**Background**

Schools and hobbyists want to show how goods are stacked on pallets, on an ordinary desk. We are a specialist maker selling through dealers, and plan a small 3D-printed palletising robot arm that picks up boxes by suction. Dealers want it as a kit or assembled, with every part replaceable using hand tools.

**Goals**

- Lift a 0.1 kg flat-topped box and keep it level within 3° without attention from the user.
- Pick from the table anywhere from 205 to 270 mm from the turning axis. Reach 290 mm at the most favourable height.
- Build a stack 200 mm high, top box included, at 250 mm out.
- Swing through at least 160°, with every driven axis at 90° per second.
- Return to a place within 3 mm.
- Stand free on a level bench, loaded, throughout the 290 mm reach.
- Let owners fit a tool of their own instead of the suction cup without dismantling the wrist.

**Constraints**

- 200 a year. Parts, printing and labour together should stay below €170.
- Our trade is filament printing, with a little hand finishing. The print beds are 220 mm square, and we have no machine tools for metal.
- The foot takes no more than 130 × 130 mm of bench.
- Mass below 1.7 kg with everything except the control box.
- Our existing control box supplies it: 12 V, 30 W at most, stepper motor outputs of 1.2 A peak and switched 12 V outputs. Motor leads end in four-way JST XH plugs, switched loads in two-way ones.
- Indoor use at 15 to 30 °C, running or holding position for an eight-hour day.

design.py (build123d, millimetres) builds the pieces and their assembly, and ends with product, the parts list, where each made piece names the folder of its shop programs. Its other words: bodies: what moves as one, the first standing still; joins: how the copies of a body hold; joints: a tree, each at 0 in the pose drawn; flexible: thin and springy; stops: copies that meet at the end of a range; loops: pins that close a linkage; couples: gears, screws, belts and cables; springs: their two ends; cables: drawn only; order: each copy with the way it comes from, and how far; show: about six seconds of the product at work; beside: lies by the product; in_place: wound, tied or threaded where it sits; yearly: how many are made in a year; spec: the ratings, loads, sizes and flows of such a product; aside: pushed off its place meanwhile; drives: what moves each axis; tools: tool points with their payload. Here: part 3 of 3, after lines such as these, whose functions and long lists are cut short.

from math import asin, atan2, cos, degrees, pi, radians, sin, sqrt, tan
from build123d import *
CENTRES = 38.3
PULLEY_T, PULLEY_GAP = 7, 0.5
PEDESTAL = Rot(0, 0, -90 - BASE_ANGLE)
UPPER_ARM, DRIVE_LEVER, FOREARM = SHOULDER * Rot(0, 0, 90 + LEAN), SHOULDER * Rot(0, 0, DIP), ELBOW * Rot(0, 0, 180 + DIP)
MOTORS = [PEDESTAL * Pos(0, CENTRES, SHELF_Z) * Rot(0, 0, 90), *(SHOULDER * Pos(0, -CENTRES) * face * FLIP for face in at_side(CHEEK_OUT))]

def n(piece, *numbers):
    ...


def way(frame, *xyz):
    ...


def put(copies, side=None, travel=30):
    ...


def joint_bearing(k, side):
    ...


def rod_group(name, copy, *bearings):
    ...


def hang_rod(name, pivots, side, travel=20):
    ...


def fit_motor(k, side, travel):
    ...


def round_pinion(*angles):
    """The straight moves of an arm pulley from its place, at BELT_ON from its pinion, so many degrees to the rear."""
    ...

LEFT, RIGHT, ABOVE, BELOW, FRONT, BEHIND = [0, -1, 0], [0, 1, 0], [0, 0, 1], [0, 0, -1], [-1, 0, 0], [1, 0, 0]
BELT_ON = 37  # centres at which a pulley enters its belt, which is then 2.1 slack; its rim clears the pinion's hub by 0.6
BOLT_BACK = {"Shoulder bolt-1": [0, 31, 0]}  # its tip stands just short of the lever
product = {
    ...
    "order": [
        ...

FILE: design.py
        {"group": "left plate", "steps": [put(["Left elbow plate-1"]), joint_bearing(9, LEFT), put(["Rod nut-3"], RIGHT, 8)]},
        {"group": "right plate", "steps": [put(["Right elbow plate-1"]), joint_bearing(10, RIGHT), put(["Rod nut-4"], LEFT, 8)]},
        {"group": "elbow bolt", "steps": [put(["Elbow bolt-1"]), put(["End shim-2"], LEFT, 55), put(["@right plate"], LEFT, 55), put(["Short spacer-2"], LEFT, 50)]},
        rod_group("drive rod", "Drive rod-1", 9, 10),
        rod_group("left rear rod", "Cranked rod-1", 1, 3), rod_group("right rear rod", "Mirrored rod-1", 2, 4),
        rod_group("left front rod", "Mirrored rod-2", 5, 7), rod_group("right front rod", "Cranked rod-2", 6, 8),
        {"group": "holder", "steps": [put(["Holder guide-1", "Holder plunger-1", "Holder seal-1", "Holder spring-1"]),
                                      put(["Holder nut-1"], ABOVE, 35), put(["Suction cup-1"], BELOW, 15)]},
        {"group": "tool", "steps": [put(["Tool plate-1"]), put(["@holder"], BELOW, 40), put(["Holder nut-2"], ABOVE, 25)]},
        put(["@stand"]), put(["@socket"], ABOVE, 50), put(n("Leg screw, nylon patch", *range(1, 7)), ABOVE, 25), put(n("Leg nut", *range(7, 13)), BELOW, 6),
        put(["Thrust bearing-1", "Thrust bearing ring-1"], ABOVE, 20),
        # No belt passes over a flange. Each is hung round its pinion first; the pulley, still without its bolt, comes in close to the
        # pinion, enters the slack loop with its chamfered face, and tightens it as it is drawn out to its axis.
        {"put": ["@turret"], "path": [[0, 0, 2.5], way(PEDESTAL, 0, CENTRES - BELT_ON, 0), [0, 0, 45]]}, {"put": ["Belt-1"], "in_place": "wound"},
        put(["Bolt washer-3"], ABOVE, 5), put(["Base bolt-1"], ABOVE, 110),
        put(["Shim-1"], BELOW, 24), put(["Base spring-1"], BELOW, 23), put(["Spring seat washer-1"], BELOW, 11), put(["Base nut-1"], BELOW, 10),
        *fit_motor(3, RIGHT, 30), *fit_motor(2, LEFT, 30),
        {"put": ["@upper arm"], "path": [*round_pinion(0), [0, -PULLEY_T, 0], [0, 0, 70]]}, {"put": ["Belt-3"], "in_place": "wound"},
        put(["Cheek spacer-2"], RIGHT, 10), put(["Bolt washer-1"], RIGHT, 5), put(["Shoulder bolt-1"], RIGHT, 70),
        # The bolt goes half way, and carries the short spacer. The lever's pulley enters its belt behind the upper arm and is swung up
        {"put": ["Short spacer-3"], "path": [[0, -4, 0], [0, 0, 50]], "aside": BOLT_BACK},
        {"put": ["@lever"], "path": [*round_pinion(*range(0, 81, 16)), [0, PULLEY_T, 0], [60, 0, 0]], "aside": BOLT_BACK},
        {"put": ["Belt-2"], "in_place": "wound"}, put(["Cheek spacer-1"], LEFT, 20), put(["Lock nut-1"], LEFT, 15),
        put(["Stabiliser-1"], BEHIND), put(n("Stabiliser screw", 1, 2, 3, 4), BEHIND, 15),
        # The fork has 0.5 of room for the forearm's spacer until its second bearing is pressed in. The rest is threaded on the bolt
        put(["@forearm"], way(UPPER_ARM, 1, 0, 0), 40), joint_bearing(7, LEFT), put(["@elbow bolt"], RIGHT, 55),
        put(["Short spacer-1"], LEFT, 20), put(["@left plate"], LEFT), put(["End shim-1"], LEFT, 15), put(["Lock nut-2"], LEFT, 12),
        put(["Rod nut-9"], LEFT, 6), *hang_rod("drive rod", (9, 10), RIGHT),
        put(n("Rod nut", 5, 7), RIGHT, 3), put(n("Rod nut", 6, 8), LEFT, 3),
        *hang_rod("left rear rod", (1, 3), LEFT), *hang_rod("right rear rod", (2, 4), RIGHT),
        *hang_rod("left front rod", (5, 7), LEFT), *hang_rod("right front rod", (6, 8), RIGHT),
        put(["@tool"], FRONT), put(n("Tool screw", 1, 2), ABOVE, 20),
        *(put([f"Motor plug-{k + 1}"], way(MOTORS[k], 0, 0, 1), 6) for k in range(3)),
        {"put": ["Forearm tie-1", "Rod tie-1"], "in_place": "tied"},
        put(["Pump tray-1"], ABOVE), put(["Pump head-1", "Pump motor-1"], ABOVE), put(["Valve-1"], ABOVE),
        {"put": ["Pump tie-1", "Valve tie-1", "Tube tie-1"], "in_place": "tied"}, put([*n("Lead plug", 1, 2, 3), "Pump plug-1", "Valve plug-1"], ABOVE),
    ],
    "show": [
        {"move": {"shoulder": -60, "elbow": -45}, "seconds": 1.2},
        {"move": {"base": 100}, "seconds": 1.3},
        {"move": {"shoulder": -18, "elbow": -22}, "seconds": 0.9},
        {"move": {"plunger": 6}, "seconds": 0.3},
        {"move": {"plunger": 0, "shoulder": -85, "elbow": -62}, "seconds": 1.1},
        {"move": {"base": 0}, "seconds": 1.3},
        {"move": {"shoulder": 0, "elbow": 0}, "seconds": 1.3},
    ],
    "beside": ["Pump tray-1", "Pump head-1", "Pump motor-1", "Valve-1"],
    "spec": {"grams": 1495, "volts": 12, "watts": 30},
}
